**Quadcopter surveillance drone with gimbal camera**

**Who and why**
- Security, fire and inspection crews need a live view from above, by day and by night.
- They carry the craft by car and fly from rough ground.

**Volume and cost**
- 60 a year.
- A middle-priced professional product. Cost matters, but flight time and picture come first.

**Flight**
- 3.5 kg ready to fly.
- 24 minutes' hover, drawing 450 W.
- 22.2 V supply, to suit the crews' chargers.

**Size**
- Within 1.3 x 1.3 m over the turning propellers, and 0.5 m high.
- Comes apart with hand tools. Propellers off, no piece is longer than 900 mm.

**Camera**
- Carries a zoom camera block, 30 wide x 48 long x 32 mm high, 62 g, and a thermal core, 12 mm square x 19 mm long, 3 g.
- Turns round without end, and tilts from 20 degrees up to 100 degrees down, both at 100 degrees a second.
- Follows a target sideways even when looking straight down.
- Picture stays steady in hover.
- At least 60 mm of clear ground under the camera.

**Use**
- Outdoors, -20 to 50 °C, with showers and dust.
- Survives landings at 3 g.
- Battery changed in the field by gloved hands, without tools.
- Main video and data antennas screw onto standard SMA connectors.

**Safety**
- Power and rotor stop can each be worked from outside.
- Neither a broken switch lead nor a fault in the camera supply may stop the rotors in flight.

## Design

**What the hover power buys**

I start with the air. At 3.5 kg each rotor lifts 8.6 N. A 16 inch propeller sweeps 0.13 m², so the ideal power is 8.6^1.5 / √(2 × 1.2 × 0.13) = 45 W, or 180 W for four. The 450 W target then asks 40 % of propeller, motor and controller together. With 12 inch propellers the ideal rises by 406/305 to 240 W, and the same target asks 53 %. I take 16 inch.

The rotors stand 760 mm apart across and 710 mm along. That gives 1,166 x 1,116 mm over the tips, with 304 mm between the front and rear discs.

450 W for 0.4 h is 180 Wh. A six-cell 10 Ah pack holds 222 Wh and weighs 1.25 kg. The motors are 370 rpm/V outrunners, good for 0.3 N m lasting and 0.56 N m peak, with 23 N under each propeller. Four give 92 N. Each draws 22 A at most, from a 30 A controller.

**Two sides that plug in**

Four separate arms from the middle would be the lightest frame. But each would be a round tube in a round socket, and any turn in that socket tilts its motor. I join the rotors of each side by a fore-and-aft boom on two parallel arms, 144 mm apart. The pair can't turn in its sockets, and each side comes off as one piece, 802 mm long over its pods. The price is two booms and four clamps. The joined arms also can't fold at the root, so they plug in.

The worst case is a rear rotor at full thrust with the front one idle. If the arms resist only as levers, the rear arm takes 23 × 454/144 = 73 N. At the sleeve's mouth, 264 mm in, that is 19 N m. The 22 x 20 carbon tube has a section modulus of 331 mm³, so it sees 58 MPa.

The boom bends by 23 × 310 = 7.1 N m, which is 40 MPa in a 22 x 21 tube. It needs a 12 mm wire hole at each arm; in the tube's side, near the neutral axis, that raises the nominal stress to about 42 MPa. I don't want such holes in a thin carbon wall, so the boom is 7075 tube.

Each arm ends in a turned aluminium sleeve that slides 36 mm into a milled root block. One M3 screw draws it against the bore. Power and signal pass through a connector in the sleeve, which mates as the arm goes home. A key toward the nose keeps left and right apart.

**A body built round the battery**

The pack is a third of the mass and has to come out by hand. Side loading would cut the body between the arm roots, so it slides out through the nose. Its tray runs in a folded channel, and the nose cap turns on the tray's front. Turning the cap 40 degrees frees its lugs, and the cap then serves as the handle.

Four 1 mm bulkheads hold the root blocks and leg saddles between them, and two folded decks tie these together. This frame carries the loads, so the body can be a 1.2 mm nylon skin.

At sixty a year I don't want moulds for the shells. They are sintered in PA12 powder, which also forms their ledges and screw bosses. Metal plates are laser-cut aluminium, folded where needed. Root blocks, clamps and tilt ring are milled, and round metal pieces are turned.

**Legs that bend**

The legs are 6 mm carbon rods, splayed both ways. A 3 g landing puts 30 N on a foot. The rod leaves its saddle 256 mm inboard of the foot, so it carries 7.7 N m, or 360 MPa on 21 mm³. Pultruded carbon rod stands well over twice that. With a modulus of 120 GPa the foot rises about 28 mm, out of the 75 mm under the ball. The legs also cross the view: a level lens turned toward one sees it 180 mm away, where it hides 2 degrees.

**Pointing straight down**

Pan and tilt alone fail when the camera looks down, because pan then only spins the picture. I add an inner yaw axis inside the tilt ring, 35 degrees each way.

A slip ring fills the pan axis, so the pan motor stands beside it and drives a hollow spindle by a 4:1 belt. The tilt motor sits high in the yoke with a 3:1 belt, which leaves the pivot hollow for cables. Yaw is direct.

| Axis | Needed to reach full speed in 0.1 s | Drive, lasting |
|---|---|---|
| Pan | 0.4 kg at 40 mm: 0.013 N m | 0.11 N m |
| Tilt | 0.25 kg at 35 mm: 0.006 N m | 0.08 N m |
| Yaw | 0.2 kg at 30 mm: 0.006 N m | 0.015 N m |

A brass weight under the camera trims the balance. The turret, about 0.45 kg, hangs on four silicone mounts of 0.9 N/mm. That puts it at 14 Hz, against 67 Hz from rotors at 4,000 rpm, so about a twentieth of the shake passes.

The view ahead decides where the antennas go. Under the nose they would hang across it, 21 degrees to one side and 14 to the other, and a chin for their sockets would cover it from 11 degrees up. So both main antennas stand at the tail, above the camera's view, on leads of half a metre. The bare nose would still cover the middle of the picture from 19 degrees up, so the turret's mounts are 15 mm long instead of 10, and hang the ball 5 mm lower.

**Wires and faults**

Motor wires run inside arms and booms. The slip ring's 24 ways end in four small sockets. One serves the tilt motor; from the other three, thin cores go on through the tilt pivot and a groove in the ring. Rotors, autopilot and payload are fed apart, each converter behind its own fuse. Both outside buttons close for off, so a broken lead leaves the craft flying.

The satellite receiver and compass stand on a mast, above the power wiring.

**Putting it together**

The ball is wired and closed, then hung in the yoke. The inner frame is built on the bench with its boards and slides into the main shell from the front, before the nose goes on. Legs and turret follow, then the two sides. The boom clamps are tightened last, with the motors upright: four screws at 0.3 N m, then the band's at 0.15 N m. The antennas' leads are drawn aft with the frame, and their sockets are fixed in the tail cap before it closes. Boards are varnished before they go in, with their sockets masked, and are reached through two hatches on the back.

**Check against the brief**

- Volume: met; only the lighter body would need moulds.
- Cost: not costed; every piece has to be priced for 60 a year before release.
- Mass, 3.5 kg: missed. I estimate 4.0 kg, still to be weighed. Nylon shells and aluminium plates cost the difference. The 0.5 kg, and what larger propellers and their motors add, has to come out of both; thin carbon laminate is to be worked out, and costs moulds.
- Hover, 450 W and 24 minutes: missed. I expect 20 to 28 A; the upper end is 622 W and 10/28 h = 21 minutes to an empty pack. At 3.5 kg that end falls by (3.5/4.0)^1.5 to 509 W. 20 inch propellers, 1,268 mm over the tips, then bring it by 406/508 to 407 W and 33 minutes, still to be measured in hover. They need slower motors that also draw 22 A at most, and these are still to be chosen.
- 22.2 V: met.
- Size: met, 1,166 x 1,116 x 411 mm, and still met at 1,268 x 1,218 x 417 mm with the larger propellers and taller legs.
- Packing: met, longest piece 802 mm. It is slow: 16 hatch screws come out before the arms' lock screws can be reached.
- Cameras: met; both fit in the 92 mm ball.
- Pointing: travel and speed met, with endless pan, 25 degrees up to 115 down, 120 degrees a second, and yaw for looking down. Straight ahead the middle of the zoom camera's picture is clear at 20 degrees up, by a thin margin: the nose cap's lower edge lies 88 mm above the ball's middle and 239 mm ahead of it, which is 20.2 degrees. Zoomed out, the picture still shows the nose at its top; zoomed in, the nose can shade the upper half of the lens, as its edge passes only 1 mm above the lens's axis. For the lens's 13 mm glass to clear it, the ball has to hang 6 mm lower, on legs that stand as much taller. For the thermal camera a clear view at 20 degrees up is missed straight ahead. It looks out 12 mm above the ball's middle and 17 mm to the side, where the cap's edge is 3 mm higher: 91 mm in 239 is 20.8 degrees, less 2.7 for the 12 mm, so the nose covers the middle of its picture from 18 degrees up. The crew has to turn the craft. The thermal camera has to move as far below the ball's middle, where it sees past the nose up to 23 degrees. To the sides, arms, propellers and the data radio's 82 mm wire antenna cross the picture at 20 degrees up; whether a clear view ahead is enough has to be asked of the buyer. The antennas' range forward, past pack and frame and with the loss in their longer leads, is to be tested.
- Steady picture: to be tested. The camera bracket's lowest mode is estimated at 100 to 120 Hz, and rotors at 6,000 rpm reach 100 Hz. The 20 inch propellers hover at 4,000 × √(3.5/4.0) × (406/508)² = 2,390 rpm, or 40 Hz, where the turret's mounts pass about a seventh of the shake. Mounts of 2.5 N/mm would put the turret at 24 Hz and pass over half.
- Ground under the camera: to be measured. I expect about 65 mm standing: 75 mm less the 9 mm that the legs bend under the craft's own weight and the 1 mm that the turret stretches its mounts. The give of the legs' silicone bonds and nylon saddles isn't in that sum; if it takes more than 5 mm, the legs have to be stiffer.
- 3 g landing: met for the legs by the sum above; the saddles are to be tested.
- Temperature: to be tested, mainly pack capacity and the battery plug's depth in the cold.
- Showers and dust: to be tested. Hatches and cap are sealed and the boards are varnished, but the flank vents and the belly opening stay open.
- Battery by hand: met without tools, as each spare pack is sold in its own tray, with its own cap. Otherwise two screws and two straps would have to be undone. The tray has no catch on its way out, so the other hand takes the pack. That warning has to be painted on the cap, and isn't in the model yet. Turning the cap and parting the plug in gloves are to be tested.
- SMA antennas: met.
- Outside controls and faults: met by the circuit; to be proved on the bench. The rotor stop lies 144 mm from the front propeller's sweep, and 93 mm from a 20 inch one's. A safe way in for the hand has to be worked out, or the button moved.

One more thin margin: four motors at their limit draw 88 A, and the electronics up to 2 A more, through a 90 A battery connector, so full thrust is for short bursts. The autopilot ends each burst after a set time, which is still to be found on the bench at 50 °C from the heat of the connector and its leads.

The model that follows doesn't have the lighter body, the larger propellers and their motors, the lower ball on taller legs, the lower thermal camera, or the warning on the cap, yet. I hold up its release for these, for the prices, for a safe way to the rotor stop and for the time of the burst limit.

design.py (build123d, millimetres) builds the pieces and their assembly, and ends with product, the parts list, where each made piece names the folder of its shop programs. Its other words: bodies: what moves as one, the first standing still; joins: how the copies of a body hold; joints: a tree, each at 0 in the pose drawn; after: joints that move first; holds_by: the pair that keeps a setting, or hand, or load; couples: gears, screws, belts and cables; followers: pushed along until they touch; cables: drawn only; order: each copy with the way it comes from, and how far; show: about six seconds of the product at work; comes_out: pulls right out; yearly: how many are made in a year; spec: the ratings, loads, sizes and flows of such a product; drives: what moves each axis; balances: it walks, flies, swims or balances. Part 1 of 5:

FILE: design.py
"""Observation quadcopter: an H frame of plug-in arms and two booms, a shield-section fuselage and a three-axis camera ball."""
import functools
import math

from build123d import *


# ---- Layout (nose toward -y)
ROTOR_X, ROTOR_Y = 380, 355
MID_Y = -27  # middle of arms, legs and turret
ARM_Y, ARM_SLOPE = 72, 9.5
BOOM_Z = 232
TUBE_D, ARM_WALL, ARM_L, ARM_GAP = 22, 1, 300, 12  # ARM_GAP: from the boom's axis to the arm's end
BOOM_WALL = 0.5
BOOM_END, BOOM_HOLE = 8, 12  # from the rotor's axis; wire hole at each arm
BOOM_L = 2 * (ROTOR_Y - BOOM_END)
BUSH_PLUG, BUSH_SPIGOT, BUSH_WALL = 4, 4.5, 1  # the wire bush lines that hole
FOOT_X, FOOT_Y, FOOT_D, FOOT_L, FOOT_NECK, FOOT_DEEP = 250, 245, 13, 17, 8, 14
LEG_D, LEG_L, LEG_SPREAD, LEG_RAKE, LEG_DEEP = 6, 350, 43, 39.5, 25
BOND, PRESS, PRESS_NYLON, SHAFT_FIT = 0.1, 0.01, 0.04, 0.006  # bond line; interference of a bearing in metal (N7) and of a seat in nylon; a shaft's (k5)
SHAFT_PLAY, RETAINED = 0.01, 0.02  # of a thin bearing on its shaft (g6), and in its seat, for retaining compound
SHEET, PLATE, BEND_K = 1, 1.5, 0.38  # the inside radius of each bend is one thickness

WALL, THIN = 1.2, 1  # THIN: of small, well curved covers
# half a section, top to keel, as shares of half width and of height above or depth below the widest line: shield, circle, square shoulder
SHIELD = [(0, 1), (0.38, 0.925), (0.707, 0.707), (0.925, 0.38), (1, 0), (0.968, -0.25), (0.9, -0.49), (0.79, -0.71), (0.66, -0.885), (0.53, -0.97), (0.3, -1), (0, -1)]
CIRCLE = [(math.cos(math.radians(a)), math.sin(math.radians(a))) for a in (90, 67.5, 45, 22.5, 0, -15, -30, -44, -55, -64, -77, -90)]
SQUARE = [(0, 1), (0.45, 0.98), (0.84, 0.84), (0.98, 0.45), *SHIELD[4:]]
# y, half width, top, widest line, keel, form (1 round, 0 shield, -1 square)
NOSE_ROWS = [(-234, 66, 332, 266, 200, 1), (-229, 74, 333, 272, 200, 0.72), (-218, 85.5, 335, 285, 199.5, 0.26), (-203, 93, 338, 294, 199, 0)]
BODY_ROWS = [NOSE_ROWS[-1], (-165, 94.5, 344, 294, 199, 0), (-110, 95, 348, 294, 199, 0), (-50, 95, 349, 294, 199, 0), (10, 95, 349, 294, 199, 0),
             (60, 95, 349, 294, 200, 0), (110, 91, 349, 295, 212, -0.1), (160, 85, 348, 298, 231, -0.4)]
TAIL_ROWS = [BODY_ROWS[-1], (185, 80, 348, 303, 248, -0.7), (205, 73, 347, 309, 269, -0.95), (213, 66, 343, 312, 282, -1)]
NOSE_SEAM, TAIL_SEAM, LAP, LAP_GAP = BODY_ROWS[0][0], BODY_ROWS[-1][0], 5, 0.15
TUNNEL_Z, MOUTH_Y, MOUTH_R = 266, -262, 56.5
SCOOP_X, SCOOP_Y, SCOOP_RAMP = 90.5, (-116, 62), 14  # flat round the arm roots
VENT_YS, VENT_Z, VENT = (-55, -12), 290, (26, 4)
HATCH_X, HATCH_R, HATCH_GAP, LEDGE = 79, 6, 0.2, 11
FRONT_HATCH, REAR_HATCH = (-195, -93), (-55, 108)
FRONT_HATCH_SCREWS = [(72, -183), (72, -111), (25, -99)]
REAR_HATCH_SCREWS = [(72, -37), (72, 33), (72, 95), (25, -49), (25, 102)]
HATCH_SPOT, HATCH_PAD, HATCH_PAD_D, HATCH_PAD_PLAY, HATCH_HOLE, BOSS_D = 0.3, 2.4, 5.6, 0.4, 3.1, 7  # HATCH_HOLE: ISO 273 coarse
GASKET_W, GASKET_FREE, GASKET_T = 3, 1.5, 1  # foam under each hatch's edge, squeezed by a third and drawn into the hatch
NOSE_SCREWS, NOSE_TONGUE = [(45, -188, 328.5, 1), (9, -192, BODY_ROWS[0][4] + WALL + LAP_GAP, -1)], (5.4, 6, 14)  # from under the hatch, and up through the belly; wide, deep, root
SCREW_FLOOR = 1.5  # under the head of a tapping screw
JACK_AT = (40, TAIL_ROWS[-1][3])  # both antennas stand at the tail, above the camera's view
BUTTON_Y, BUTTON_X, BUTTON_Z, BUTTON_LEAN, BUTTON_SEAT = -165, 89, 262, 13, 2.2
BUTTON_D, BUTTON_HEAD, BUTTON_THREAD_L, BUTTON_DEEP, BUTTON_TABS = 22, 27, 16, 30, 7
TURRET_HOLE, DRAIN_D = (62, 110), 2
TAIL_SCREWS = [(60, 326), (48, 266)]
CLOVER_L, CLOVER_D, ELBOW_Z, ROD_L = 66, 25, 17, 90
SMA_D, SMA_HOLE, SMA_SEAT = 6.35, 6.5, 2  # SMA bulkhead jack, 1/4-36
WHISKER_AT, WHISKER_SWEEP, WHISKER_DROOP, WHISKER, WHISKER_SLEEVE = (57, -15, 205), 18, 28, (1, 82), (4, 12)  # the thin antenna under the right flank: thick and long

# ---- Nose cap: the battery's door
CAP_R, CAP_FACE_R, CAP_L, CAP_CROWN, CAP_RIM, CAP_GAP = 55.5, 37, 35.6, 5, 3, 0.6
LUG_ANGLES = [90, 210, 330]
FLUTES, FLUTE_D, FLUTE_R, FLUTE_FLOOR, FLUTE_PHASE = 9, 13, 47, 8, 97
SPANNER_R, SPANNER_D = 53, 2
NOSE_WALL, RING_D, RING_BORE, NOTCH_R = 2, 107, 90, 48  # the ring lies behind the wall, so the lugs press it onto its bond
LUG_ARC, LUG_T, LUG_RAMP, CAP_TURN, CAP_SPIGOT = 20, 3, (9, 1.6), 40, 12  # LUG_RAMP: degrees and rise; it draws the seal tight
STOP_R, STOP_ARC = 51, 8
STOP_ANGLES = [a + turn for a in LUG_ANGLES for turn in (-LUG_ARC / 2 - STOP_ARC, CAP_TURN + LUG_ARC / 2)]
PIVOT_PLAY, CAP_RIB, TRAY_FACE, TRAY_STRUT = 0.2, 1.2, 3, (3.6, 55)
CAP_PIVOT = (9, TRAY_FACE + 2 * PIVOT_PLAY)  # the cap turns on the battery tray's face, and draws the tray out
DETENT_D, DETENT_L, DETENT_COLLAR, DETENT_BALL, DETENT_STROKE = 6, 7, (6.5, 1), 5, 1.6  # press-in ball plunger in that face: it clicks into the cap, locked and open
DETENT_R, DETENT_ANGLE, DIMPLE_D, DETENT_WEB = 29, LUG_ANGLES[1] + CAP_TURN / 2, 4.2, (4, 8, 2.4)  # the web: past the dimples inward and in degrees, and thick
DETENT_OUT = PIVOT_PLAY + DIMPLE_D / 2 - DETENT_BALL / 2 * (math.sqrt(2) - 1)  # so far the ball stands out, seated in a dimple
SEAL, SEAL_GROOVE, SEAL_SUNK = (99, 105, 4), 2.1, 0.35  # closed-cell foam: inside, outside, free thickness; squeezed by a third, and drawn into both faces

# ---- Mast
MAST_Y, MAST_FOOT_Z, POST_X, POST_TOP_X = -161, 340, 25, 21.5
POST, POST_FOOT, POST_HEAD, MAST_SCREW_Y = (5.6, 21), (12, 33), (11, 31), 7.5
DISC_Z, DISC_D, DISC_UP, DISC_DOWN, DISC_RIM = 405, 88, 6, 7, 1.5
GNSS, MAST_RIB_X, MAST_RIB_Z = (28, 34, 7), 4.5, 333

# ---- Inner frame, battery and electronics
BLOCK_S, BLOCK_L, BLOCK_W, BLOCK_UP, BLOCK_DOWN = 300, 36, 27, 18, 16  # BLOCK_S: along the arm, from the boom
BLOCK_WALL, BLOCK_BAR, BLOCK_BAR_W, BLOCK_BORE, BLOCK_SCREW_Z, BLOCK_TAP = 6, 4, 10, 24, 12.5, 5.8
LOCK_S, DECK_SCREW_S, LOCK_HOLE, BLOCK_ARCH = BLOCK_L - BLOCK_WALL / 2, BLOCK_L / 2, 3.4, 4.5
SLEEVE_D, SLEEVE_OUT, SLEEVE_IN, SLEEVE_BORE, SLEEVE_PLAY = 26, 32, BLOCK_L, 21.5, 0.05
SLEEVE_END, SLEEVE_NOTCH = 16, (5, 7.5)  # the thick end is tapped: at 0.8 N m the lock screw draws it against the bore, and stops short of the wires
ARM_PLUG, ARM_PLUG_WALL, ARM_PLUG_IN, ARM_SOCKET_L = (14, 5.4, 12), 0.7, 6, 4  # XT30 (2+2), mated blind as the arm goes home
HOLDER, HOLDER_S, HOLDER_TENON, HOLDER_PLAY, KEY_R = (10, 2), SLEEVE_IN + 0.3, 6, 0.2, (9.7, 11.6)  # its key lies toward the nose, so a side fits its own side only
SLEEVE_DEEP, SLEEVE_RELIEF = ARM_GAP + ARM_L - BLOCK_S + SLEEVE_OUT, (24.4, 3, 25)  # the relief lies between two bonded lands
DECK_X = 45
COS, SIN = math.cos(math.radians(ARM_SLOPE)), math.sin(math.radians(ARM_SLOPE))
DECK_Z = BOOM_Z + (ROTOR_X - DECK_X) * SIN / COS + BLOCK_UP / COS
DECK_TOP = DECK_Z + SHEET
DECK_FRONT, DECK_STEPS, DECK_REAR, DECK_WING = -162, (-114, 60), 154, 29
WIRE_X, WIRE_SLOT, GROMMET = 37, (8.5, 24), (1, 1.5, 1.2)  # GROMMET: wall, flange and its thickness
FLOOR_Z, FLOOR_X, FLOOR_FLANGE, FLOOR_Y = 236.5, 35, 5.5, (-247, DECK_REAR)  # top and inside of the battery channel, which begins at the mouth
FLOOR_UNDER = FLOOR_Z - SHEET
BULKHEAD = [(34, 203), (50, 209), (69, 235), (81, 262), (87.3, 298.3), (DECK_X, DECK_Z - 0.3)]
WINDOW_TOP = 300
SADDLE_Z = 202
SADDLE = [(32, SADDLE_Z), (44, 203), (54, 206.5), (61.5, 213), (66, 219), (50, FLOOR_UNDER)]  # what passes the shell's mouth
SADDLE_BOLT, SADDLE_TOP_X, SADDLE_BELLY_X, SOCKET_D = (32, 213), 26, 26, 12.5
SADDLE_WALL, SADDLE_FACE, SADDLE_BOX_X, POWDER_D, POWDER_AT = 1.3, 1.1, 26, 6, (50, 214)  # each socket lies across a closed box; holes let the powder out
BATTERY, BATTERY_R, BATTERY_Y, BATTERY_HEAD = (62, 185, 56), 4, -58, (40, 7, 12)  # a pack may be 2 larger each way; BATTERY_Y: its front; BATTERY_HEAD: its protection board
BATTERY_PAD, BATTERY_ROOM, STRAP, STRAP_Y = (54, 12, 6), 4, (16, 0.8), 46  # foam fills the room before the pack, and is drawn into it; two straps hold the pack down
PLUG, PLUG_Z, PLUG_BOSS, PLUG_GAP = (18, 10, 8), 252, 8.5, 0.5  # XT90 on the pack's leads; it is screwed to the tray, so the pack's size doesn't move it
TRAY_WALL, TRAY_PLAY, TRAY_FLOOR, TRAY_LIP_X, TRAY_LIP_Z, TRAY_END = 1.5, 0.4, (239.3, 240.5), 38, (248.4, 250), (1.8, 14)
TRAY_NOSE, TRAY_NOSE_IN, TRAY_NOSE_Z = 20, 3, (239.5, 245.5)  # each rail ends in a taper that finds the channel and the bulkheads' slots
SOCKET_Y, SOCKET_SCREW_X, SOCKET_POST, SOCKET_BAR, SOCKET_FLANGE = DECK_REAR - 1, 15.5, (7, 8), 2, 2.5  # SOCKET_Y: the back of its frame
RADIO, RADIO_X, RADIO_Y, RADIO_SCREW_Y = (28, 48, 10), 16, -160, 18
PCB, BOARD_R, STANDOFF_D, STANDOFF_L = 1.6, 3, 4.2, 6
POWER_BOARD, POWER_Y, POWER_HOLES = (70, 76), 60, (61, 67)  # under the rear hatch, as the autopilot is
GIMBAL_BOARD, GIMBAL_Y, GIMBAL_HOLES = (54, 54), -133, (45, 45)  # under the front hatch
AUTOPILOT, AUTOPILOT_Y, PAD = (38, 44, 14), -13, (34, 40, 4)
ENCODER, ENCODER_Y = (44, 36, 12), -72
SIGNAL_PLUG, SIGNAL_PLUG_IN, SIGNAL_PLUG_OUT = (8.8, 4), 3.5, 1.5  # JST GH
BOARD_Z = DECK_Z + STANDOFF_L

# ---- Tee clamps
TEE_OUT, TEE_T, TEE_RIB, TEE_SLIT, TEE_TAP = 12.8, 1.6, 5, 0.3, 7.9
TEE_BOLT, TEE_REACH, TEE_EAR, TEE_WINDOW = 14.5, 35.5, 3.2, (15, 23)
TEE_BOLTS = [(-x, s * TEE_BOLT) for x in (TEE_BOLT, TEE_REACH) for s in (1, -1)]
BAND_R, BAND_BOLT, BAND_EAR, BAND_ROOT = 13.3, (17, 0), 4.5, 3.2  # a thin band wraps the boom's outer side
BAND_W, BAND_GAP = 8, 1.5  # its ears stand apart, so that the screw's whole pull grips the tube
BAND_SIDE = (BAND_W - TEE_RIB) / 2
# The band's screw takes 0.15 N m, the other four 0.3 N m, and no more. They are tightened last, with the arms locked in the frame and the motors upright.

# ---- Pods and rotors; heights from the boom's axis
POD_PROFILE = [(31.2, -22), (39.5, 8), (46, 37), (42, 43)]  # radius, height
POD_WALL, POD_MOUTH_Z, POD_MOUTH_SLANT, POD_NECK_D, POD_NECK_L, POD_FLARE = 1, -14, 11, 25, 68, 8
POD_PIN, POD_PIN_Y, POD_PIN_R, POD_PIN_HOLE = (2, 6), 14, 7, 2.05  # a pin from below clocks the pod on its boom
POD_TOP = POD_PROFILE[-1][1]
LID_D, LID_BORE, LID_SCREW_R = 82, 52, 37
MOUNT_Z, MOUNT_SCREW_R, MOUNT_HUB_R, MOUNT_EAR, MOUNT_TAB, MOUNT_TAB_Y = 27, 30.5, 16.5, 3.6, (16, 30), 23
MOTOR_Z = MOUNT_Z + PLATE
MOTOR_D, MOTOR_H, MOTOR_CONE, MOTOR_BASE, MOTOR_STATOR, MOTOR_STACK = 48, 31.5, 11, 40, 40, 10
MOTOR_HOLES, MOTOR_SEAT, MOTOR_SHAFT, PROP_HOLES = 25, 20, 4, 12
ESC = (16, 6, 28)
PROP_D, PROP_PITCH, PROP_HUB_D, PROP_HUB_T, PROP_PLATE_D = 406, 137, 22, 3.5, 19
# radius, chord, thickness, share of the full pitch angle
BLADE = [(8, 15, 3.2, 0), (28, 18, 3.2, 0.2), (48, 31, 3.2, 0.8), (68, 39, 3, 1), (100, 36, 2.6, 1), (140, 28, 2, 1), (175, 19, 1.5, 1), (PROP_D / 2, 7, 1, 1)]
PROP_ANGLES = (34, 43, 35, 35)

# ---- Turret; sizes from the ball's centre
BALL_Z, BALL_R, BALL_BAND, BALL_FLAT, BALL_HOLE = 122, 46, 43, 44.5, 25
NECK_SEAL, NECK_SEAL_Z = (23.8, 28, 1), 41.7  # felt in a groove of both halves; it runs on the yaw motor's stator
BALL_DRAIN, BALL_DRAIN_YS = 1.5, (-4, -35)  # at the lowest places, looking ahead and looking down
TILT_POSE, YAW_POSE, TILT_RANGE, YAW_RANGE = 12, -28, (-25, 115), (-35, 35)
EYE_D, EYE_FLOOR_D, EYE_FLOOR_Y, LENS_X, LENS_D = 49, 31, -29, 5, 25
THERMAL_AT, THERMAL_D, THERMAL_Y, THERMAL = (-17, 12), 10, -38, 12
CAMERA, CAMERA_AT, CAMERA_Y, LENS_Y = (30, 48, 32), (2, -4), -17, -27  # the block's weight lies near the ball's centre
CAMERA_SCREW_X, CAMERA_SCREW_Y, CAMERA_SCREW_Z, GYRO, GYRO_Z = -9.5, 8.5, 9, (14, 14, 5.5), -12  # two screws in its floor, two in its right side
CAMERA_SIDE, CAMERA_UNDER, CAMERA_TOP = CAMERA_AT[0] + CAMERA[0] / 2, CAMERA_AT[1] - CAMERA[2] / 2, CAMERA_AT[1] + CAMERA[2] / 2
BALL_SCREW = (29, 24)
PANEL_Y, PANEL_Z, PANEL_PAD, PANEL_SCREWS = (-28, -4), (-19, 12), 2, [(-25, 7.5), (-20, -13.5)]  # screws: bearing from +x, height
BRACKET_L, BRACKET_WALL, BRACKET_PAD, BRACKET_PLAY, BRACKET_SCREWS = 26, 1.5, 3, 0.4, [(5, 25.5), (-5, 25.5), (13, -26), (-13, -26)]
BRACKET_LEFT = CAMERA_SIDE - CAMERA[0] - BRACKET_PLAY - BRACKET_WALL
TRIM, TRIM_AT, TRIM_CHAMFER, TRIM_BORE, TRIM_WELL = (24, 9.5), (-4, 0, -33), 4, 6, (12.5, 3.6)  # it balances yaw and tilt, and shifts 1.5 every way under its washer
TURRET_PLUG, TURRET_SOCKET, JUNCTION_Y, JUNCTION_ZS, TILT_JUNCTION = (3.8, 2.8), (5.4, 5, 8), 11, (34.5, 40, 45.5), (13, 44)  # the plug passes every bore of the turret
HOOP_W, HOOP_R, HOOP_SIDE, HOOP_TOP, HOOP_END = 13, 51.2, (44.5, 48), (45.5, 49.5), -20  # inside, outside
HOOP_ARC, GROOVE, GROOVE_CUTTER, HOOP_PILOT, HOOP_SCREW, YAW_SCREW = 37.5, (3.6, 2), 16, 7, (3.8, 7), (3.3, 3.8)
YAW_MOTOR, YAW_BORE, YAW_ROTOR_SCREW_R = (24, 12), 5, 8
YAW_Z = HOOP_TOP[0] - YAW_MOTOR[1]
HOOD_R, HOOD_TOP, HOOD_CLEAR, HOOD_ARCH = 46.5, 64, 52.6, (50, -12)
LEFT_CHEEK, CHEEK_X, CHEEK_T, SHOULDER_X, COVER_X = (49.7, 53.2), 51, 2, 33, 64.5
TILT_BEARING = (8, 12, 3.5, 13.6, 0.8)  # MF128: bore, outside, width, flange and its thickness
PIVOT_FLANGE, PIVOT_BORE, IDLER_SEAT, IDLER_BORE, IDLER_HEAD = (24, 2), 5, 7.99, 3.1, (9.4, 2.3)
STOP_PIN, STOP_PIN_AT, STOP_PLAY, OVERRUN = (3, 8), (-4, 8.4), 0.2, 5  # the tilt stops lie so many degrees past the range
BELT_PITCH, BELT_W, BELT_BACK, BELT_LAND, TOOTH_DEEP, TOOTH_R = 2, 4, 0.38, 0.25, 0.75, 0.6  # GT2
PINION_TEETH, PAN_TEETH, TILT_TEETH, PAN_BELT, TILT_BELT, PULLEY_FACE, PULLEY_BOSS = 12, 48, 36, 70, 90, 4.5, 0.5
TILT_RISE, SERVO, SERVO_SHAFT, SERVO_SCREW_R = 36, (28, 15), 3, 8
CHEEK_SCREWS, CHEEK_PEGS, COVER_SCREWS, CHEEK_CABLE = [(-2, 35), (27, 48), (18, 29)], [(-3, 48), (8, 27)], [(-6, 20), (37, 49)], (27, 37.5)
CHEEK_BUSH, ROOF_HOLE = (7.4, 5), 6  # ROOF_HOLE: for the driver that locks the pan motor once its belt is taut
ROOF_RIBS, ROOF_RIB_Z, INDEX_R, INDEX_ANGLE, MAGNET, HALL = 8, 56, 33, 112.5, (4, 2), (6, 8, 2.5)
PAN_BEARING = (20, 27, 4)  # 6704
BASE_Z, BASE_D, BASE, DAMPER_AT, DAMPER, SPACER_L = 67.5, 88, (62, 108), (24, 46), (10, 15), 30
BASE_TOP, BASE_WINDOW = BASE_Z + SHEET, (35, 11, 64)  # radius, width and arc of the windows over the hood
HOUSING_D, HOUSING_FLANGE, HOUSING_SCREW_R, HOUSING_LIP, BEARING_GAP = 30, (42, 4), 17.8, 1, 7
BEARING_ZS = (BASE_TOP + HOUSING_LIP, BASE_TOP + HOUSING_LIP + PAN_BEARING[2] + BEARING_GAP)
HOUSING_TOP = BEARING_ZS[1] + PAN_BEARING[2]
PAN_BOSS, PAN_HUB, CUT_FLAT = 22, (27, 4.5), 0.4  # CUT_FLAT: under each set screw
SPACER_RING, SPINDLE_RING = (12.4, 13.4), (10.1, 11.1)  # radii of the spacers between the outer rings, and between the inner ones
CLIP_Z, CLIP = HOUSING_TOP + PULLEY_BOSS + PULLEY_FACE + PAN_HUB[1], (19, 1.2, 1.3)  # DIN 471: groove, ring, groove width
SPINDLE_FLANGE, SPINDLE_BORE, SPINDLE_SCREW_R, SPINDLE_TOP = (38, 2.5), 16, 14.8, CLIP_Z + 2.9
SPINDLE_Z = HOOD_TOP - SPINDLE_FLANGE[1]
BRIDGE_X, SLIP, SLIP_SCREW_X, SLIP_ROTOR = 25, (12.5, 18), 14.5, 6
BRIDGE_Z = BASE_TOP + SPACER_L

# ---- Fasteners: head across and high; clearance holes; heat-set inserts
HEADS = {("ISO7380", 2.5): (4.7, 1.4), ("ISO7380", 3): (5.7, 1.65), ("ISO7380", 4): (7.6, 2.2), ("ISO4762", 2.5): (4.5, 2.5), ("ISO4762", 3): (5.5, 3), ("ISO7045", 2): (4, 1.6), ("TAPPING", 2.2): (4.2, 1.8),
         ("ISO10642", 2): (4.5, 1.24), ("ISO10642", 2.5): (5.5, 1.5)}
CLEAR = {2: 2.4, 2.2: 2.6, 2.5: 2.9, 3: 3.4}
INSERT_L, PILOT = 4, 1.7

UP, DOWN, CUT = (Align.CENTER, Align.CENTER, Align.MIN), (Align.CENTER, Align.CENTER, Align.MAX), Mode.SUBTRACT
SIDES = (1, -1)


# ================================================================ geometry
def place(at, z=(0, 0, 1), x=None):
    return Location(Plane(at, x_dir=x, z_dir=z))


def spot(where, x=0, y=0, z=0):
    return (where * Pos(x, y, z)).position


def way(where, x=0, y=0, z=1):
    return spot(where, x, y, z) - where.position


def polar(r, angle):
    return r * math.cos(math.radians(angle)), r * math.sin(math.radians(angle))


def corners(x, y):
    return [(a * x, b * y) for b in SIDES for a in SIDES]


def both(points):
    """A half outline closed by its mirror image about x = 0."""
    return [*points, *[(-x, y) for x, y in points[::-1] if abs(x) > 1e-9]]


def wrap(*circles):
    """The face inside a band drawn anticlockwise round circles (x, y, r); a negative r is a hollow."""
    runs = []
    for (x0, y0, r0), (x1, y1, r1) in zip(circles, circles[1:] + circles[:1]):
        out = math.atan2(y1 - y0, x1 - x0) - math.acos((r0 - r1) / math.hypot(x1 - x0, y1 - y0))
        n = Vector(math.cos(out), math.sin(out))
        runs.append((Vector(x0, y0) + n * r0, Vector(x1, y1) + n * r1))
    edges = []
    for (a, b), (c, _) in zip(runs, runs[1:] + runs[:1]):
        edges += [Edge.make_line(a, b), Edge.make_tangent_arc(b, b - a, c)]
    return Face(Wire(edges))


def rounded(points, radius):
    with BuildSketch() as outline:
        Polygon(*points, align=None)
        fillet(outline.vertices(), radius)
    return outline.sketch


def sector(inner, outer, start, arc):
    return Face.revolve(Edge.make_line(polar(inner, start), polar(outer, start)), arc, Axis.Z)


def lathe(*profile):
    """A body of revolution about z from (radius, height) corners."""
    with BuildPart() as body:
        with BuildSketch(Plane.XZ):
            Polygon(*profile, align=None)
        revolve(axis=Axis.Z)
    return body.part


def fold(thickness, base, flanges):
    """A sheet piece: the base, and each flange (place of its root with y outward, angle up, outline) on a bend of one thickness inside."""
    with BuildPart() as sheet:
        extrude(base, thickness, dir=(0, 0, 1))
        for root, angle, outline in flanges:
            axis = Axis((0, 0, 2 * thickness if angle > 0 else -thickness), (math.copysign(1, angle), 0, 0))
            wide = outline.edges().sort_by(Axis.Y)[0]
            add(root * Solid.revolve(Face.extrude(wide, (0, 0, thickness)), abs(angle), axis))
            add(root * Solid.extrude(outline.face(), (0, 0, thickness)).rotate(axis, abs(angle)))
    return sheet.part


def tongue(wide, long, radius):
    with BuildSketch() as outline:
        Rectangle(wide, long, align=(Align.CENTER, Align.MIN))
        fillet(outline.vertices().group_by(Axis.Y)[-1], radius)
    return outline.sketch


def station(y):
    """The fuselage's row at y, on curves that never overshoot the given rows."""
    k = max(0, min(sum(r[0] <= y for r in BODY_ROWS) - 1, len(BODY_ROWS) - 2))
    rates = [[(v - u) / (b[0] - a[0]) for u, v in zip(a, b)] for a, b in zip(BODY_ROWS, BODY_ROWS[1:])]
    slopes = [rates[0], *([2 * p * q / (p + q) if p * q > 0 else 0 for p, q in zip(a, b)] for a, b in zip(rates, rates[1:])), rates[-1]]
    h = BODY_ROWS[k + 1][0] - BODY_ROWS[k][0]
    t = (y - BODY_ROWS[k][0]) / h
    return [(1 + 2 * t) * (1 - t) ** 2 * a + t * (1 - t) ** 2 * h * p + t * t * (3 - 2 * t) * b + t * t * (t - 1) * h * q
            for a, b, p, q in zip(BODY_ROWS[k], BODY_ROWS[k + 1], slopes[k], slopes[k + 1])]


def section(row, inset=0.0, shift=0.0):
    y, half, top, mid, keel, form = row
    shares = [(u + (p - u) * abs(form), v + (q - v) * abs(form)) for (u, v), (p, q) in zip(SHIELD, CIRCLE if form > 0 else SQUARE)]
    points = both([(u * (half - inset), mid + v * ((top - mid if v > 0 else mid - keel) - inset)) for u, v in shares])
    return Wire([Edge.make_spline([(x, y + shift, z) for x, z in points], periodic=True, parameters=list(range(len(points) + 1)))])


@functools.cache
def skin(inset=0.0):
    """The middle of the fuselage, or a body so much smaller that runs past both its ends."""
    first, last = NOSE_SEAM - bool(inset), TAIL_SEAM + bool(inset)
    return Solid.make_loft([section(station(first + (last - first) * math.sin(math.pi * k / 36) ** 2), inset) for k in range(19)])  # sections close up toward the ends


def crown(x, y):
    """A place on the fuselage's back, its z pointing out."""
    def height(x, y):
        edge = section(station(y)).edge()
        low, high = 0, 0.25
        for _ in range(24):
            middle = (low + high) / 2
            low, high = (middle, high) if edge.position_at(middle).X < abs(x) else (low, middle)
        return edge.position_at(low).Z
    z = height(x, y)
    return place((x, y, z), (height(x - 1, y) - height(x + 1, y), height(x, y - 1) - height(x, y + 1), 2))


def pitch_r(teeth):
    return teeth * BELT_PITCH / (2 * math.pi)


def centres(wheel, belt):
    """The distance from pinion to wheel at which a belt of so many teeth is taut."""
    big, small, c = pitch_r(wheel), pitch_r(PINION_TEETH), belt * BELT_PITCH / 4
    for _ in range(20):
        a = math.asin((big - small) / c)
        c = (belt * BELT_PITCH - big * (math.pi + 2 * a) - small * (math.pi - 2 * a)) / (2 * math.cos(a))
    return c


# ================================================================ places
STATIONS = [Pos(0, MID_Y - ARM_Y) * Rot(0, 0, 180), Pos(0, MID_Y + ARM_Y)]  # front, rear; y points away from the middle
ARM = Pos(ROTOR_X, 0, BOOM_Z) * Rot(0, ARM_SLOPE, 0)  # on the boom's axis, x outward along the arm
BLOCK = ARM * Pos(-BLOCK_S)
QUARTERS = [(-1, -1), (1, -1), (-1, 1), (1, 1)]  # front left, front right, rear left, rear right
ARMS = [Pos(0, MID_Y + b * ARM_Y) * Rot(0, 0, 90 - 90 * a) * ARM for a, b in QUARTERS]
BLOCKS = [arm * Pos(-BLOCK_S) for arm in ARMS]
BLOCK_SCREWS = [(-x, s * BLOCK_SCREW_Z) for x in (BLOCK_WALL / 2, LOCK_S) for s in SIDES]
ROOTS = [place(block.position, way(block, 1, 0, 0), (0, -1, 0)) for block in BLOCKS]  # z outward along the arm, x toward the nose
PODS = [Pos(a * ROTOR_X, b * ROTOR_Y, BOOM_Z) * Rot(0, 0, 90 + 90 * b) for a, b in QUARTERS]  # y toward the boom
MOTORS = [pod * Pos(0, 0, MOTOR_Z) * Rot(0, 0, 45) for pod in PODS]
BELLS = [Pos(a * ROTOR_X, b * ROTOR_Y, BOOM_Z + MOTOR_Z) * Rot(0, 0, turn) for (a, b), turn in zip(QUARTERS, PROP_ANGLES)]
HANDS = (1, -1, -1, 1)  # 1 turns anticlockwise from above
LEG_WAY = Vector(-math.tan(math.radians(LEG_SPREAD)), -math.tan(math.radians(LEG_RAKE)), 1)
FEET_ON_STATION = [place((s * FOOT_X, FOOT_Y - ARM_Y, FOOT_D / 2), (s * LEG_WAY.X, LEG_WAY.Y, 1)) for s in SIDES]  # z up the leg
FEET = [frame * foot for frame in STATIONS for foot in FEET_ON_STATION]
LEG_TOP = FOOT_L - FOOT_DEEP + LEG_L
MOUTH = place((0, MOUTH_Y, TUNNEL_Z), (0, -1, 0), (1, 0, 0))  # z forward, y up
CAP = MOUTH * Pos(0, 0, CAP_GAP)
BUTTONS = [place((s * BUTTON_X, BUTTON_Y, BUTTON_Z), (s, 0, -math.tan(math.radians(BUTTON_LEAN)))) for s in SIDES]
JACKS = [place((s * JACK_AT[0], TAIL_ROWS[-1][0], JACK_AT[1]), (0, 1, 0), (0, 0, 1)) for s in SIDES]  # video, data; z aft, x up
HATCH_SEATS = [[crown(s * x, y) for x, y in screws for s in SIDES] for screws in (FRONT_HATCH_SCREWS, REAR_HATCH_SCREWS)]
TAIL_SEATS = [place((s * x, TAIL_SEAM, z), (0, 1, 0)) for x, z in TAIL_SCREWS for s in SIDES]
NOSE_SEATS = [place((s * x, y, z), (0, 0, up), (1, 0, 0)) for x, y, z, up in NOSE_SCREWS for s in SIDES]
WHISKER_SEAT = Pos(WHISKER_AT) * Rot(0, 0, -WHISKER_SWEEP) * Rot(0, 90 + WHISKER_DROOP, 0)
MAST = Pos(0, MAST_Y)
TURRET = Pos(0, MID_Y, BALL_Z)
HOOP = TURRET * Rot(TILT_POSE, 0, 0)
BALL = HOOP * Rot(0, 0, YAW_POSE)
SIDEWAYS = place((0, 0, 0), (1, 0, 0), (0, 1, 0))  # z along the tilt axis, x aft, y up
FORWARD = place((0, 0, 0), (0, -1, 0), (1, 0, 0))  # z along the line of sight, y up
PAN_C, TILT_C = centres(PAN_TEETH, PAN_BELT), centres(TILT_TEETH, TILT_BELT)
TILT_MOTOR_AT = polar(TILT_C, TILT_RISE)
CHEEK = TURRET * SIDEWAYS * Pos(0, 0, CHEEK_X)
TILT_DRIVE = CHEEK * Rot(0, 0, TILT_RISE)  # x from the wheel to the pinion
PAN_DRIVE = TURRET * Rot(0, 0, -90)
PULLEY_X = CHEEK_X + CHEEK_T + TILT_BEARING[4]
PANEL_SEATS = [place((*polar(BALL_BAND, a), z), (*polar(1, a), 0)) for a, z in PANEL_SCREWS]
BRACKET_SEATS = [FORWARD * Pos(*at, BRACKET_L / 2) for at in BRACKET_SCREWS]
CAMERA_SEATS = [seat for y in (CAMERA_SCREW_Y, -CAMERA_SCREW_Y) for seat in (SIDEWAYS * Pos(y, CAMERA_SCREW_Z, CAMERA_SIDE), place((CAMERA_SCREW_X, y, CAMERA_UNDER), (0, 0, -1)))]
YAW_ROTOR_SCREWS = [polar(YAW_ROTOR_SCREW_R, 120 * k) for k in range(3)]


# ================================================================ fuselage
def hatch_prism(span, grow):
    with BuildPart() as prism:
        with BuildSketch(Plane.XY.offset(DECK_Z)):
            with Locations((0, sum(span) / 2)):
                RectangleRounded(2 * (HATCH_X + grow), span[1] - span[0] + 2 * grow, HATCH_R + max(grow, 0))
        extrude(amount=60)
    return prism.part


def scoops(inset):
    with BuildPart() as cutters:
        with BuildSketch(Plane.XY.offset(BOOM_Z)):
            for s in SIDES:
                x, (front, rear) = s * (SCOOP_X - inset), SCOOP_Y
                Polygon(*[(x, front - inset / 2), (x + s * 8, front - inset / 2 - SCOOP_RAMP), (x + s * 8, rear + inset / 2 + SCOOP_RAMP), (x, rear + inset / 2)][::s], align=None)
        extrude(amount=90, dir=(0, 0, 1))
    return cutters.part


def make_main_shell():
    hatches = (FRONT_HATCH, REAR_HATCH)
    with BuildPart() as room:
        add(skin(WALL))
        add([hatch_prism(span, 2.5) - skin(2 * WALL + GASKET_T) for span in hatches], mode=CUT)
        add(scoops(WALL), mode=CUT)
        with Locations(*BUTTONS):
            Cylinder(15.5, 2 * BUTTON_SEAT, mode=CUT)
        with Locations(*[seat * Pos(0, 0, -0.8) for seats in HATCH_SEATS for seat in seats]):
            Cylinder(BOSS_D / 2, 7.7, align=DOWN, mode=CUT)
        with Locations(*NOSE_SEATS):
            Cylinder(BOSS_D / 2, 50, align=UP, mode=CUT)
        with Locations(*[frame * Pos(s * SADDLE_BELLY_X, 0, SADDLE_Z) for frame in STATIONS for s in SIDES]):
            Box(10, 18, 6, align=DOWN, mode=CUT)  # pads under the leg saddles
        for seat in TAIL_SEATS:  # lugs for the tail cap
            x, _, z = seat.position
            with BuildSketch(Plane.XZ.offset(-TAIL_SEAM - 2)):
                with Locations(Pos(x, z) * Rot(0, 0, math.degrees(math.atan2(z - station(TAIL_SEAM)[3], x)))), Locations((15, 0)):
                    SlotCenterToCenter(30, 6)
            extrude(amount=10, mode=CUT)
    with BuildPart() as shell:
        add(skin())
        with Locations(*NOSE_SEATS[2:]):
            Cylinder(BOSS_D / 2, SCREW_FLOOR + 2, align=UP)  # collars round the screw heads under the belly
        with Locations(*[foot * Pos(0, 0, LEG_TOP - LEG_DEEP + 3) for foot in FEET]):
            Sphere(11)  # blisters where the legs leave
        add(scoops(0), mode=CUT)
        add(room.part, mode=CUT)
        add([hatch_prism(span, HATCH_GAP) - skin(WALL + GASKET_T) for span in hatches], mode=CUT)
        add([hatch_prism(span, -LEDGE) for span in hatches], mode=CUT)
        with Locations(*[seat * Pos(0, 0, -HATCH_PAD) for seats in HATCH_SEATS for seat in seats]):
            Cylinder(HATCH_PAD_D / 2 + HATCH_PAD_PLAY, 3, align=UP, mode=CUT)
            Cylinder(1.75, 5, align=DOWN, mode=CUT)
        with Locations(*NOSE_SEATS), Locations((0, 0, SCREW_FLOOR)):
            Cylinder(BOSS_D / 2 - THIN, 50, align=UP, mode=CUT)
            Cylinder(CLEAR[2.2] / 2, 4, mode=CUT)
        with Locations(WHISKER_SEAT):
            Cylinder(WHISKER_SLEEVE[0] / 2 + BOND, 10, mode=CUT)
        with Locations(*[block * Rot(0, 90, 0) for block in BLOCKS]):
            Cylinder(SLEEVE_D / 2 + 0.8, 20, align=UP, mode=CUT)
        with Locations(*[block * Pos(-LOCK_S, 0, BLOCK_UP) for block in BLOCKS[:2]]):
            Cylinder(3.1, 50, align=UP, mode=CUT)  # way to the front lock screws, inside the hatch's gasket
        with Locations(*[foot * Pos(0, 0, LEG_TOP - LEG_DEEP) for foot in FEET]):
            Cylinder(LEG_D / 2 + 0.9, 30, mode=CUT)
        with Locations(*BUTTONS):
            Cylinder(BUTTON_HEAD / 2 + 0.5, 4, align=UP, mode=CUT)
            Cylinder(BUTTON_D / 2 + 0.2, 10, mode=CUT)
        with Locations((0, RADIO_Y, BODY_ROWS[0][4])):
            Cylinder(DRAIN_D / 2, 8, mode=CUT)  # drain under the radios
        with Locations(*[frame * Pos(s * SADDLE_BELLY_X, 0, SADDLE_Z) for frame in STATIONS for s in SIDES]):
            Cylinder(CLEAR[3] / 2, 12, mode=CUT)
            with Locations((0, 0, -2)):
                Cylinder(3.2, 6, align=DOWN, mode=CUT)
        with Locations(*TAIL_SEATS):
            Cylinder(PILOT / 2, 20, mode=CUT)
        with BuildSketch(Plane.YZ):
            with Locations(*[(y, VENT_Z) for y in VENT_YS]):
                SlotOverall(*VENT)
        extrude(amount=SCOOP_X + 2, both=True, mode=CUT)
        with BuildSketch(Plane.XY.offset(SADDLE_Z + 2)):
            with Locations((0, MID_Y)):
                RectangleRounded(*TURRET_HOLE, 8)
        extrude(amount=-10, mode=CUT)
    return shell.part


def make_nose_shell():
    rows, collar = NOSE_ROWS, NOSE_ROWS[0]
    long, (wide, deep, root) = collar[0] - MOUTH_Y, NOSE_TONGUE
    with BuildPart() as room:
        add(Solid.make_loft([section(rows[0], THIN, 0.9), section(rows[1], THIN - 0.2, 0.8), section(rows[2], THIN, 0.5), section(rows[3], WALL + 0.4, -1.5)]))
        with Locations(MOUTH):
            add(lathe((0, -NOSE_WALL), (MOUTH_R - WALL + 0.5, -NOSE_WALL), (collar[1] - 1.5 - WALL, -long), (collar[1] - 1.5 - WALL, -long - 4), (0, -long - 4)))
        add(Solid.make_loft([section(rows[3], 2 * WALL + LAP_GAP, shift) for shift in (-1.5, LAP + 1)]))
        for seat in NOSE_SEATS:  # roots of the tongues
            (x, _, z), up = seat.position, way(seat).Z
            with BuildSketch(Plane.YZ.offset(x)):
                Polygon(*[(NOSE_SEAM + u, z + up * v) for u, v in [(-root, 2), (0, -deep), (LAP + 2, -deep), (LAP + 2, 10), (-root, 10)][::round(up)]], align=None)
            extrude(amount=wide / 2, both=True, mode=CUT)
    with BuildPart() as nose:
        add(Solid.make_loft([section(row) for row in rows]))
        with Locations(MOUTH):
            add(lathe((0, 0), (MOUTH_R, 0), (collar[1] - 1.5, -long), (0, -long)))
        add(Solid.make_loft([section(rows[3], WALL + LAP_GAP, shift) for shift in (0, LAP)]))
        add(room.part, mode=CUT)
        for seat in NOSE_SEATS:  # tongues take the screws that hold the nose on
            (x, y, z), up = seat.position, way(seat).Z
            with Locations((x, NOSE_SEAM, z - up * deep / 2)):
                Box(wide, y + wide / 2 - NOSE_SEAM, deep, align=(Align.CENTER, Align.MIN, Align.CENTER))
        with Locations(*NOSE_SEATS):
            Cylinder(PILOT / 2, deep, align=DOWN, mode=CUT)
        with Locations(MOUTH):
            Cylinder(NOTCH_R + 0.5, 20, mode=CUT)
        with BuildSketch(Plane(MOUTH).offset(-0.5)):  # stops for the cap's lugs, which also clock the ring
            add([sector(RING_BORE / 2 + 0.5, STOP_R, a, STOP_ARC) for a in STOP_ANGLES])
        extrude(amount=-NOSE_WALL - PLATE - LUG_T)
    return nose.part


def make_nose_ring():
    with BuildPart() as ring:
        with BuildSketch():
            Circle(RING_D / 2)
            Circle(RING_BORE / 2, mode=CUT)
            add([sector(RING_BORE / 2 - 1, NOTCH_R, a + CAP_TURN - LUG_ARC / 2 - 1, LUG_ARC + 2) for a in LUG_ANGLES], mode=CUT)
            add([sector(RING_BORE / 2 - 1, STOP_R + 0.3, a - 0.4, STOP_ARC + 0.8) for a in STOP_ANGLES], mode=CUT)
        extrude(amount=PLATE)
    return ring.part


def make_nose_cap():
    def dome(inset, floor):
        with BuildPart() as body:
            with BuildSketch(Plane.XZ) as half:
                with BuildLine():
                    edge = (CAP_FACE_R - inset, CAP_L - inset)
                    Polyline((0, CAP_L + CAP_CROWN - inset), (0, floor), (CAP_R - 1.15 * inset - 0.56 * max(floor - CAP_RIM, 0), floor), *([] if inset else [(CAP_R, CAP_RIM)]), edge)
                    TangentArc((0, CAP_L + CAP_CROWN - inset), edge, tangent=(1, 0))
                make_face()
                fillet(half.vertices().sort_by_distance(edge)[0], 8 - inset)
            revolve(axis=Axis.Z)
        return body.part

    def flutes(grow):
        with BuildPart() as cutters:
            with Locations((0, 0, FLUTE_FLOOR - grow)), PolarLocations(FLUTE_R, FLUTES, FLUTE_PHASE):
                Cylinder(FLUTE_D / 2 + grow, CAP_L, align=UP)
            fillet(cutters.edges().group_by(Axis.Z)[0], 3 + grow)
        return cutters.part

    spigot, back, end = RING_BORE / 2 - 0.4, -CAP_GAP - NOSE_WALL - PLATE, -CAP_GAP - CAP_SPIGOT
    spanner = [(*polar(SPANNER_R, a), CAP_RIM) for a in (-3, 191)]
    with BuildPart() as room:
        add(dome(THIN, CAP_RIM + 0.5) - flutes(THIN))
        add(lathe((0, CAP_RIM + 1), (spigot - 1.4, CAP_RIM + 1), (spigot - 1.4, end), (0, end)))
        with Locations(*spanner):
            Cylinder(SPANNER_D / 2 + WALL, 2 * FLUTE_FLOOR, align=UP, mode=CUT)
    with BuildPart() as lugs:
        with BuildSketch(Plane.XY.offset(back)):
            add([sector(spigot - 1, NOTCH_R - 0.4, a - LUG_ARC / 2, LUG_ARC) for a in LUG_ANGLES])
        extrude(amount=-LUG_T)
        run, rise = math.radians(LUG_RAMP[0]) * NOTCH_R, LUG_RAMP[1]
        for a in LUG_ANGLES:
            with BuildSketch(Plane(Rot(0, 0, a - LUG_ARC / 2) * place((0, 0, back), (1, 0, 0), (0, 1, 0)))):
                Polygon((-1, -rise - rise / run), (run, 0), (-1, 0), align=None)
            extrude(amount=NOTCH_R, mode=CUT)
    with BuildPart() as cap:
        add(dome(0, 0))
        add(flutes(0), mode=CUT)
        add(lathe((0, 0), (spigot, 0), (spigot, end + 0.6), (spigot - 0.6, end), (0, end)))
        add(lugs.part)
        add(room.part, mode=CUT)
        inward, past, thick = DETENT_WEB
        with BuildSketch(Plane.XY.offset(end)):
            add(sector(DETENT_R - inward, spigot - 1, DETENT_ANGLE - CAP_TURN - past, CAP_TURN + 2 * past))
        extrude(amount=thick, dir=(0, 0, 1))
        with Locations(*[(*polar(DETENT_R, DETENT_ANGLE - turn), end) for turn in (0, CAP_TURN)]):
            Cone(DIMPLE_D / 2, 0.7, DIMPLE_D / 2 - 0.7, align=UP, mode=CUT)
        with Locations((0, 0, end)):
            with PolarLocations(0, 3, LUG_ANGLES[0]):
                Box(2 * spigot - 2, CAP_RIB, CAP_SPIGOT, align=UP)
            r, long = CAP_PIVOT[0] / 2, CAP_PIVOT[1]
            add(lathe((0, -long), (r - 0.4, -long), (r, 0.4 - long), (r, 0), (r + 3, 0), (r + 3, 2), (r, 5), (r, CAP_SPIGOT), (0, CAP_SPIGOT)))
            Cylinder(2.5, 10, mode=CUT)
        add(make_tube(SEAL[1] + 0.4, SEAL[0] - 0.4, 0, SEAL_GROOVE), mode=CUT)
        with Locations(*spanner), Locations((0, 0, 0.5)):
            Cylinder(SPANNER_D / 2, FLUTE_FLOOR, align=UP, mode=CUT)  # blind holes for a pin spanner
    return cap.part


def make_cap_seal():
    with BuildPart() as seal:
        with BuildSketch():
            Circle(SEAL[1] / 2)
            Circle(SEAL[0] / 2, mode=CUT)
        extrude(amount=SEAL[2])
    return seal.part


def make_tail_cap():
    rows = TAIL_ROWS
    with BuildPart() as room:
        add(Solid.make_loft([section(rows[0], WALL + 0.4, 1.5), section(rows[1], THIN, -0.2), section(rows[2], THIN - 0.1, -0.6), section(rows[3], THIN - 0.4, -THIN)]))
        add(Solid.make_loft([section(rows[0], 2 * WALL + 0.4, shift) for shift in (-3, 1.5)]))
        with Locations(*TAIL_SEATS):
            Cylinder(2.6 + THIN, 60, align=UP, mode=CUT)
        with Locations(*JACKS):
            Cylinder(7, SMA_SEAT, align=DOWN, mode=CUT)  # the wall is thicker round the antenna jacks
    with BuildPart() as cap:
        add(Solid.make_loft([section(row) for row in rows]))
        add(Solid.make_loft([section(rows[0], WALL + 0.4, -1.5), section(rows[0], WALL + 0.4)]))
        add(room.part, mode=CUT)
        for seat in TAIL_SEATS:  # the lip is notched at the shell's lugs
            x, _, z = seat.position
            with BuildSketch(Plane.XZ.offset(-TAIL_SEAM)):
                with Locations(Pos(x, z) * Rot(0, 0, math.degrees(math.atan2(z - rows[0][3], x)))), Locations((15, 0)):
                    SlotCenterToCenter(30, 9)
            extrude(amount=4, mode=CUT)
        with Locations(*TAIL_SEATS):
            Cylinder(CLEAR[2.2] / 2, 8, mode=CUT)
            with Locations((0, 0, SCREW_FLOOR)):
                Cylinder(2.6, 60, align=UP, mode=CUT)
        with Locations(*JACKS):
            Cylinder(SMA_HOLE / 2, 3 * SMA_SEAT, mode=CUT)
    return cap.part


def hatch(span, seats):
    with BuildPart() as lid:
        add(skin() & hatch_prism(span, 0))
        add(skin(WALL), mode=CUT)
        with Locations(*[seat * Pos(0, 0, -HATCH_PAD) for seat in seats]):
            Cylinder(HATCH_PAD_D / 2, HATCH_PAD - 0.7, align=UP)
        with Locations(*[seat * Pos(0, 0, -HATCH_SPOT) for seat in seats]):
            Cylinder(2.8, 2, align=UP, mode=CUT)
            Cylinder(HATCH_HOLE / 2, 6, mode=CUT)
    return lid.part


def make_gasket(span):
    with BuildPart() as gasket:
        add(hatch_prism(span, 0))
        add(hatch_prism(span, -GASKET_W), mode=CUT)
        add(skin(WALL + GASKET_T - GASKET_FREE), mode=Mode.INTERSECT)
        add(skin(WALL + GASKET_T), mode=CUT)
    return gasket.part


def make_rear_hatch():
    return hatch(REAR_HATCH, HATCH_SEATS[1])


def make_front_hatch():
    feet = [(s * POST_X, MAST_Y) for s in SIDES]
    with BuildPart() as pads:
        with BuildSketch(Plane.XY.offset(MAST_FOOT_Z - 1.5)):
            with Locations(*feet):
                Ellipse(POST_FOOT[0] / 2 + 1.6, POST_FOOT[1] / 2 + 1.6)
        extrude(amount=10)
        front, rear = FRONT_HATCH
        with Locations(*[(x + s * MAST_RIB_X, (front + rear) / 2, MAST_RIB_Z) for x, _ in feet for s in SIDES]):
            Box(WALL, rear - front - 2 * LEDGE - 4, 20, align=UP)  # ribs take a knock on the mast
        add(skin(0.6), mode=Mode.INTERSECT)
    with BuildPart() as lid:
        add(hatch(FRONT_HATCH, HATCH_SEATS[0]))
        add(pads.part)
        with BuildSketch(Plane.XY.offset(MAST_FOOT_Z)):
            with Locations(*feet):
                Ellipse(POST_FOOT[0] / 2 + 0.25, POST_FOOT[1] / 2 + 0.25)
        extrude(amount=12, mode=CUT)
        with Locations(*[(x, MAST_Y + y, MAST_FOOT_Z) for x, y in corners(POST_X, MAST_SCREW_Y)]):
            Cylinder(CLEAR[2.2] / 2, 6, mode=CUT)
        with Locations((POST_X, MAST_Y, MAST_FOOT_Z)):
            Cylinder(1.8, 6, mode=CUT)
    return lid.part


def disc_half(crest, inset):
    """A half of the antenna disc, from its middle plane up (crest > 0) or down."""
    sign = math.copysign(1, crest)
    with BuildPart() as half:
        with BuildSketch(Plane.XZ):
            with BuildLine():
                r, top = DISC_D / 2 - 3 * inset, crest - sign * inset
                Line((0, top), (0, 0))
                Line((0, 0), (r, 0))
                Spline((r, 0), (r - 3, sign * (DISC_RIM + 0.7 - 0.7 * inset)), (r / 2 + 3, top - sign * 0.4), (0, top), tangents=((0, sign), (-1, 0)))
            make_face()
        revolve(axis=Axis.Z)
    return half.part

def make_mast():
    under = DISC_Z - DISC_DOWN
    rows = [(MAST_FOOT_Z, POST_FOOT), (MAST_FOOT_Z + 5, (POST_FOOT[0] - 1, POST_FOOT[1] - 1)), (MAST_FOOT_Z + 7.5, (POST[0] + 1.8, POST[1] + 3.5)), (MAST_FOOT_Z + 12, POST),
            (under - 5, POST), (under - 1.5, (POST[0] + 1.6, POST[1] + 2.5)), (under + 2, POST_HEAD)]
    with BuildPart() as mast:
        for s in SIDES:
            for z, (thick, chord) in rows:
                with BuildSketch(Plane.XY.offset(z)):
                    with Locations((s * (POST_X + (POST_TOP_X - POST_X) * (z - MAST_FOOT_Z) / (under - MAST_FOOT_Z)), 0)):
                        Ellipse(thick / 2, chord / 2)
            loft(ruled=True)
        with Locations((0, 0, DISC_Z)):
            add(disc_half(-DISC_DOWN, 0))
            add(disc_half(-DISC_DOWN, THIN), mode=CUT)
        with Locations((0, 0, under + 0.8)):
            Box(20, 20, 1.7, align=UP)  # seat of the receiver
        foot, head = Vector(POST_X, 0, MAST_FOOT_Z), Vector(POST_TOP_X, 0, under)
        with Locations(place((foot + head) / 2, head - foot)):
            Cylinder(1.5, (head - foot).length + 10, mode=CUT)  # cable way
        with Locations(*[(x, y, MAST_FOOT_Z) for x, y in corners(POST_X, MAST_SCREW_Y)]):
            Cylinder(PILOT / 2, 6.5, align=UP, mode=CUT)
    return mast.part


def make_mast_lid():
    with BuildPart() as lid:
        add(disc_half(DISC_UP, 0))
        add(disc_half(DISC_UP, THIN), mode=CUT)
        inner = DISC_D / 2 - 3 * THIN - 1.2
        add(lathe((inner - 1.2, -0.7), (inner, -0.7), (inner, 1.8), (inner - 1.2, 1.8)))  # register
    return lid.part


# ================================================================ inner frame
def make_bulkhead():
    side, low, high = FLOOR_X + SHEET + 0.2, FLOOR_Z + SHEET + FLOOR_FLANGE, TRAY_LIP_Z[1] + TRAY_PLAY
    lip, neck = TRAY_LIP_X + 2 * TRAY_PLAY, FLOOR_X + 0.5
    with BuildPart() as plate:
        with BuildSketch():
            add(rounded(both(BULKHEAD), 4))
            add(rounded(both([(side, FLOOR_UNDER), (side, low), (lip, low), (lip, high), (neck, high), (neck, WINDOW_TOP)]), 0.6), mode=CUT)
            with Locations((0, 219.5)):
                RectangleRounded(53, 22, 6, mode=CUT)
            for s in SIDES:
                add(rounded([(s * x, z) for x, z in [(40, 217), (49, 217), (65, 239), (75, 263), (44, 269)]][::s], 4), mode=CUT)
                x, _, z = spot(BLOCK, -BLOCK_L / 2)
                with Locations((s * x, z)):
                    Circle(11.5, mode=CUT)
                x, _, z = spot(BLOCK, -HOLDER_S - HOLDER[1] / 2)
                with Locations((s * x, z)):
                    RectangleRounded(HOLDER[1] + HOLDER_PLAY, HOLDER_TENON + HOLDER_PLAY, 0.3, rotation=-s * ARM_SLOPE, mode=CUT)
                with Locations((s * SADDLE_BOLT[0], SADDLE_BOLT[1]), *[(s * p.X, p.Z) for p in (spot(BLOCK, u, 0, w) for u, w in BLOCK_SCREWS)]):
                    Circle(CLEAR[3] / 2, mode=CUT)
        extrude(amount=SHEET)
    return plate.part


def block_outline():
    """Two walls under a bar, seen from the front."""
    inner, outer, under = BLOCK_WALL - BLOCK_L, -BLOCK_WALL, BLOCK_UP - BLOCK_BAR
    with BuildSketch() as outline:
        Polygon((0, BLOCK_UP), (-BLOCK_L, BLOCK_UP), (-BLOCK_L, -BLOCK_DOWN), (inner, -BLOCK_DOWN), (inner, under), (outer, under), (outer, -BLOCK_DOWN), (0, -BLOCK_DOWN), align=None)
        fillet(outline.vertices().group_by(Axis.Y)[1], BLOCK_ARCH)
        fillet([v for k in (0, -1) for v in outline.vertices().group_by(Axis.Y)[k]], 0.6)
    return outline.sketch


def make_root_block():
    with BuildPart() as block:
        extrude(Plane.XZ * block_outline(), BLOCK_W / 2, both=True)
        with Locations((-BLOCK_L / 2, 0, 0)), GridLocations(0, BLOCK_W + BLOCK_BAR_W, 1, 2):
            Box(BLOCK_L - 2 * BLOCK_WALL, BLOCK_W, BLOCK_UP, align=UP, mode=CUT)
        with Locations(Rot(0, 90, 0)):
            r = BLOCK_BORE / 2
            add(lathe((0, 0), (r + 0.4, 0), (r, -0.4), (r, -BLOCK_L), (0, -BLOCK_L)), mode=CUT)
        with Locations(*[place((x, s * BLOCK_W / 2, z), (0, s, 0)) for x, z in BLOCK_SCREWS for s in SIDES]):
            Cylinder(1.5, BLOCK_TAP, align=DOWN, mode=CUT)
            Cylinder(1.25, BLOCK_TAP + 0.8, align=DOWN, mode=CUT)
        with Locations((-LOCK_S, 0, 0)):
            Cylinder(LOCK_HOLE / 2, 20, align=UP, mode=CUT)
        with Locations((-DECK_SCREW_S, 0, BLOCK_UP)):
            Cylinder(1.5, BLOCK_BAR, align=DOWN, mode=CUT)
    return block.part
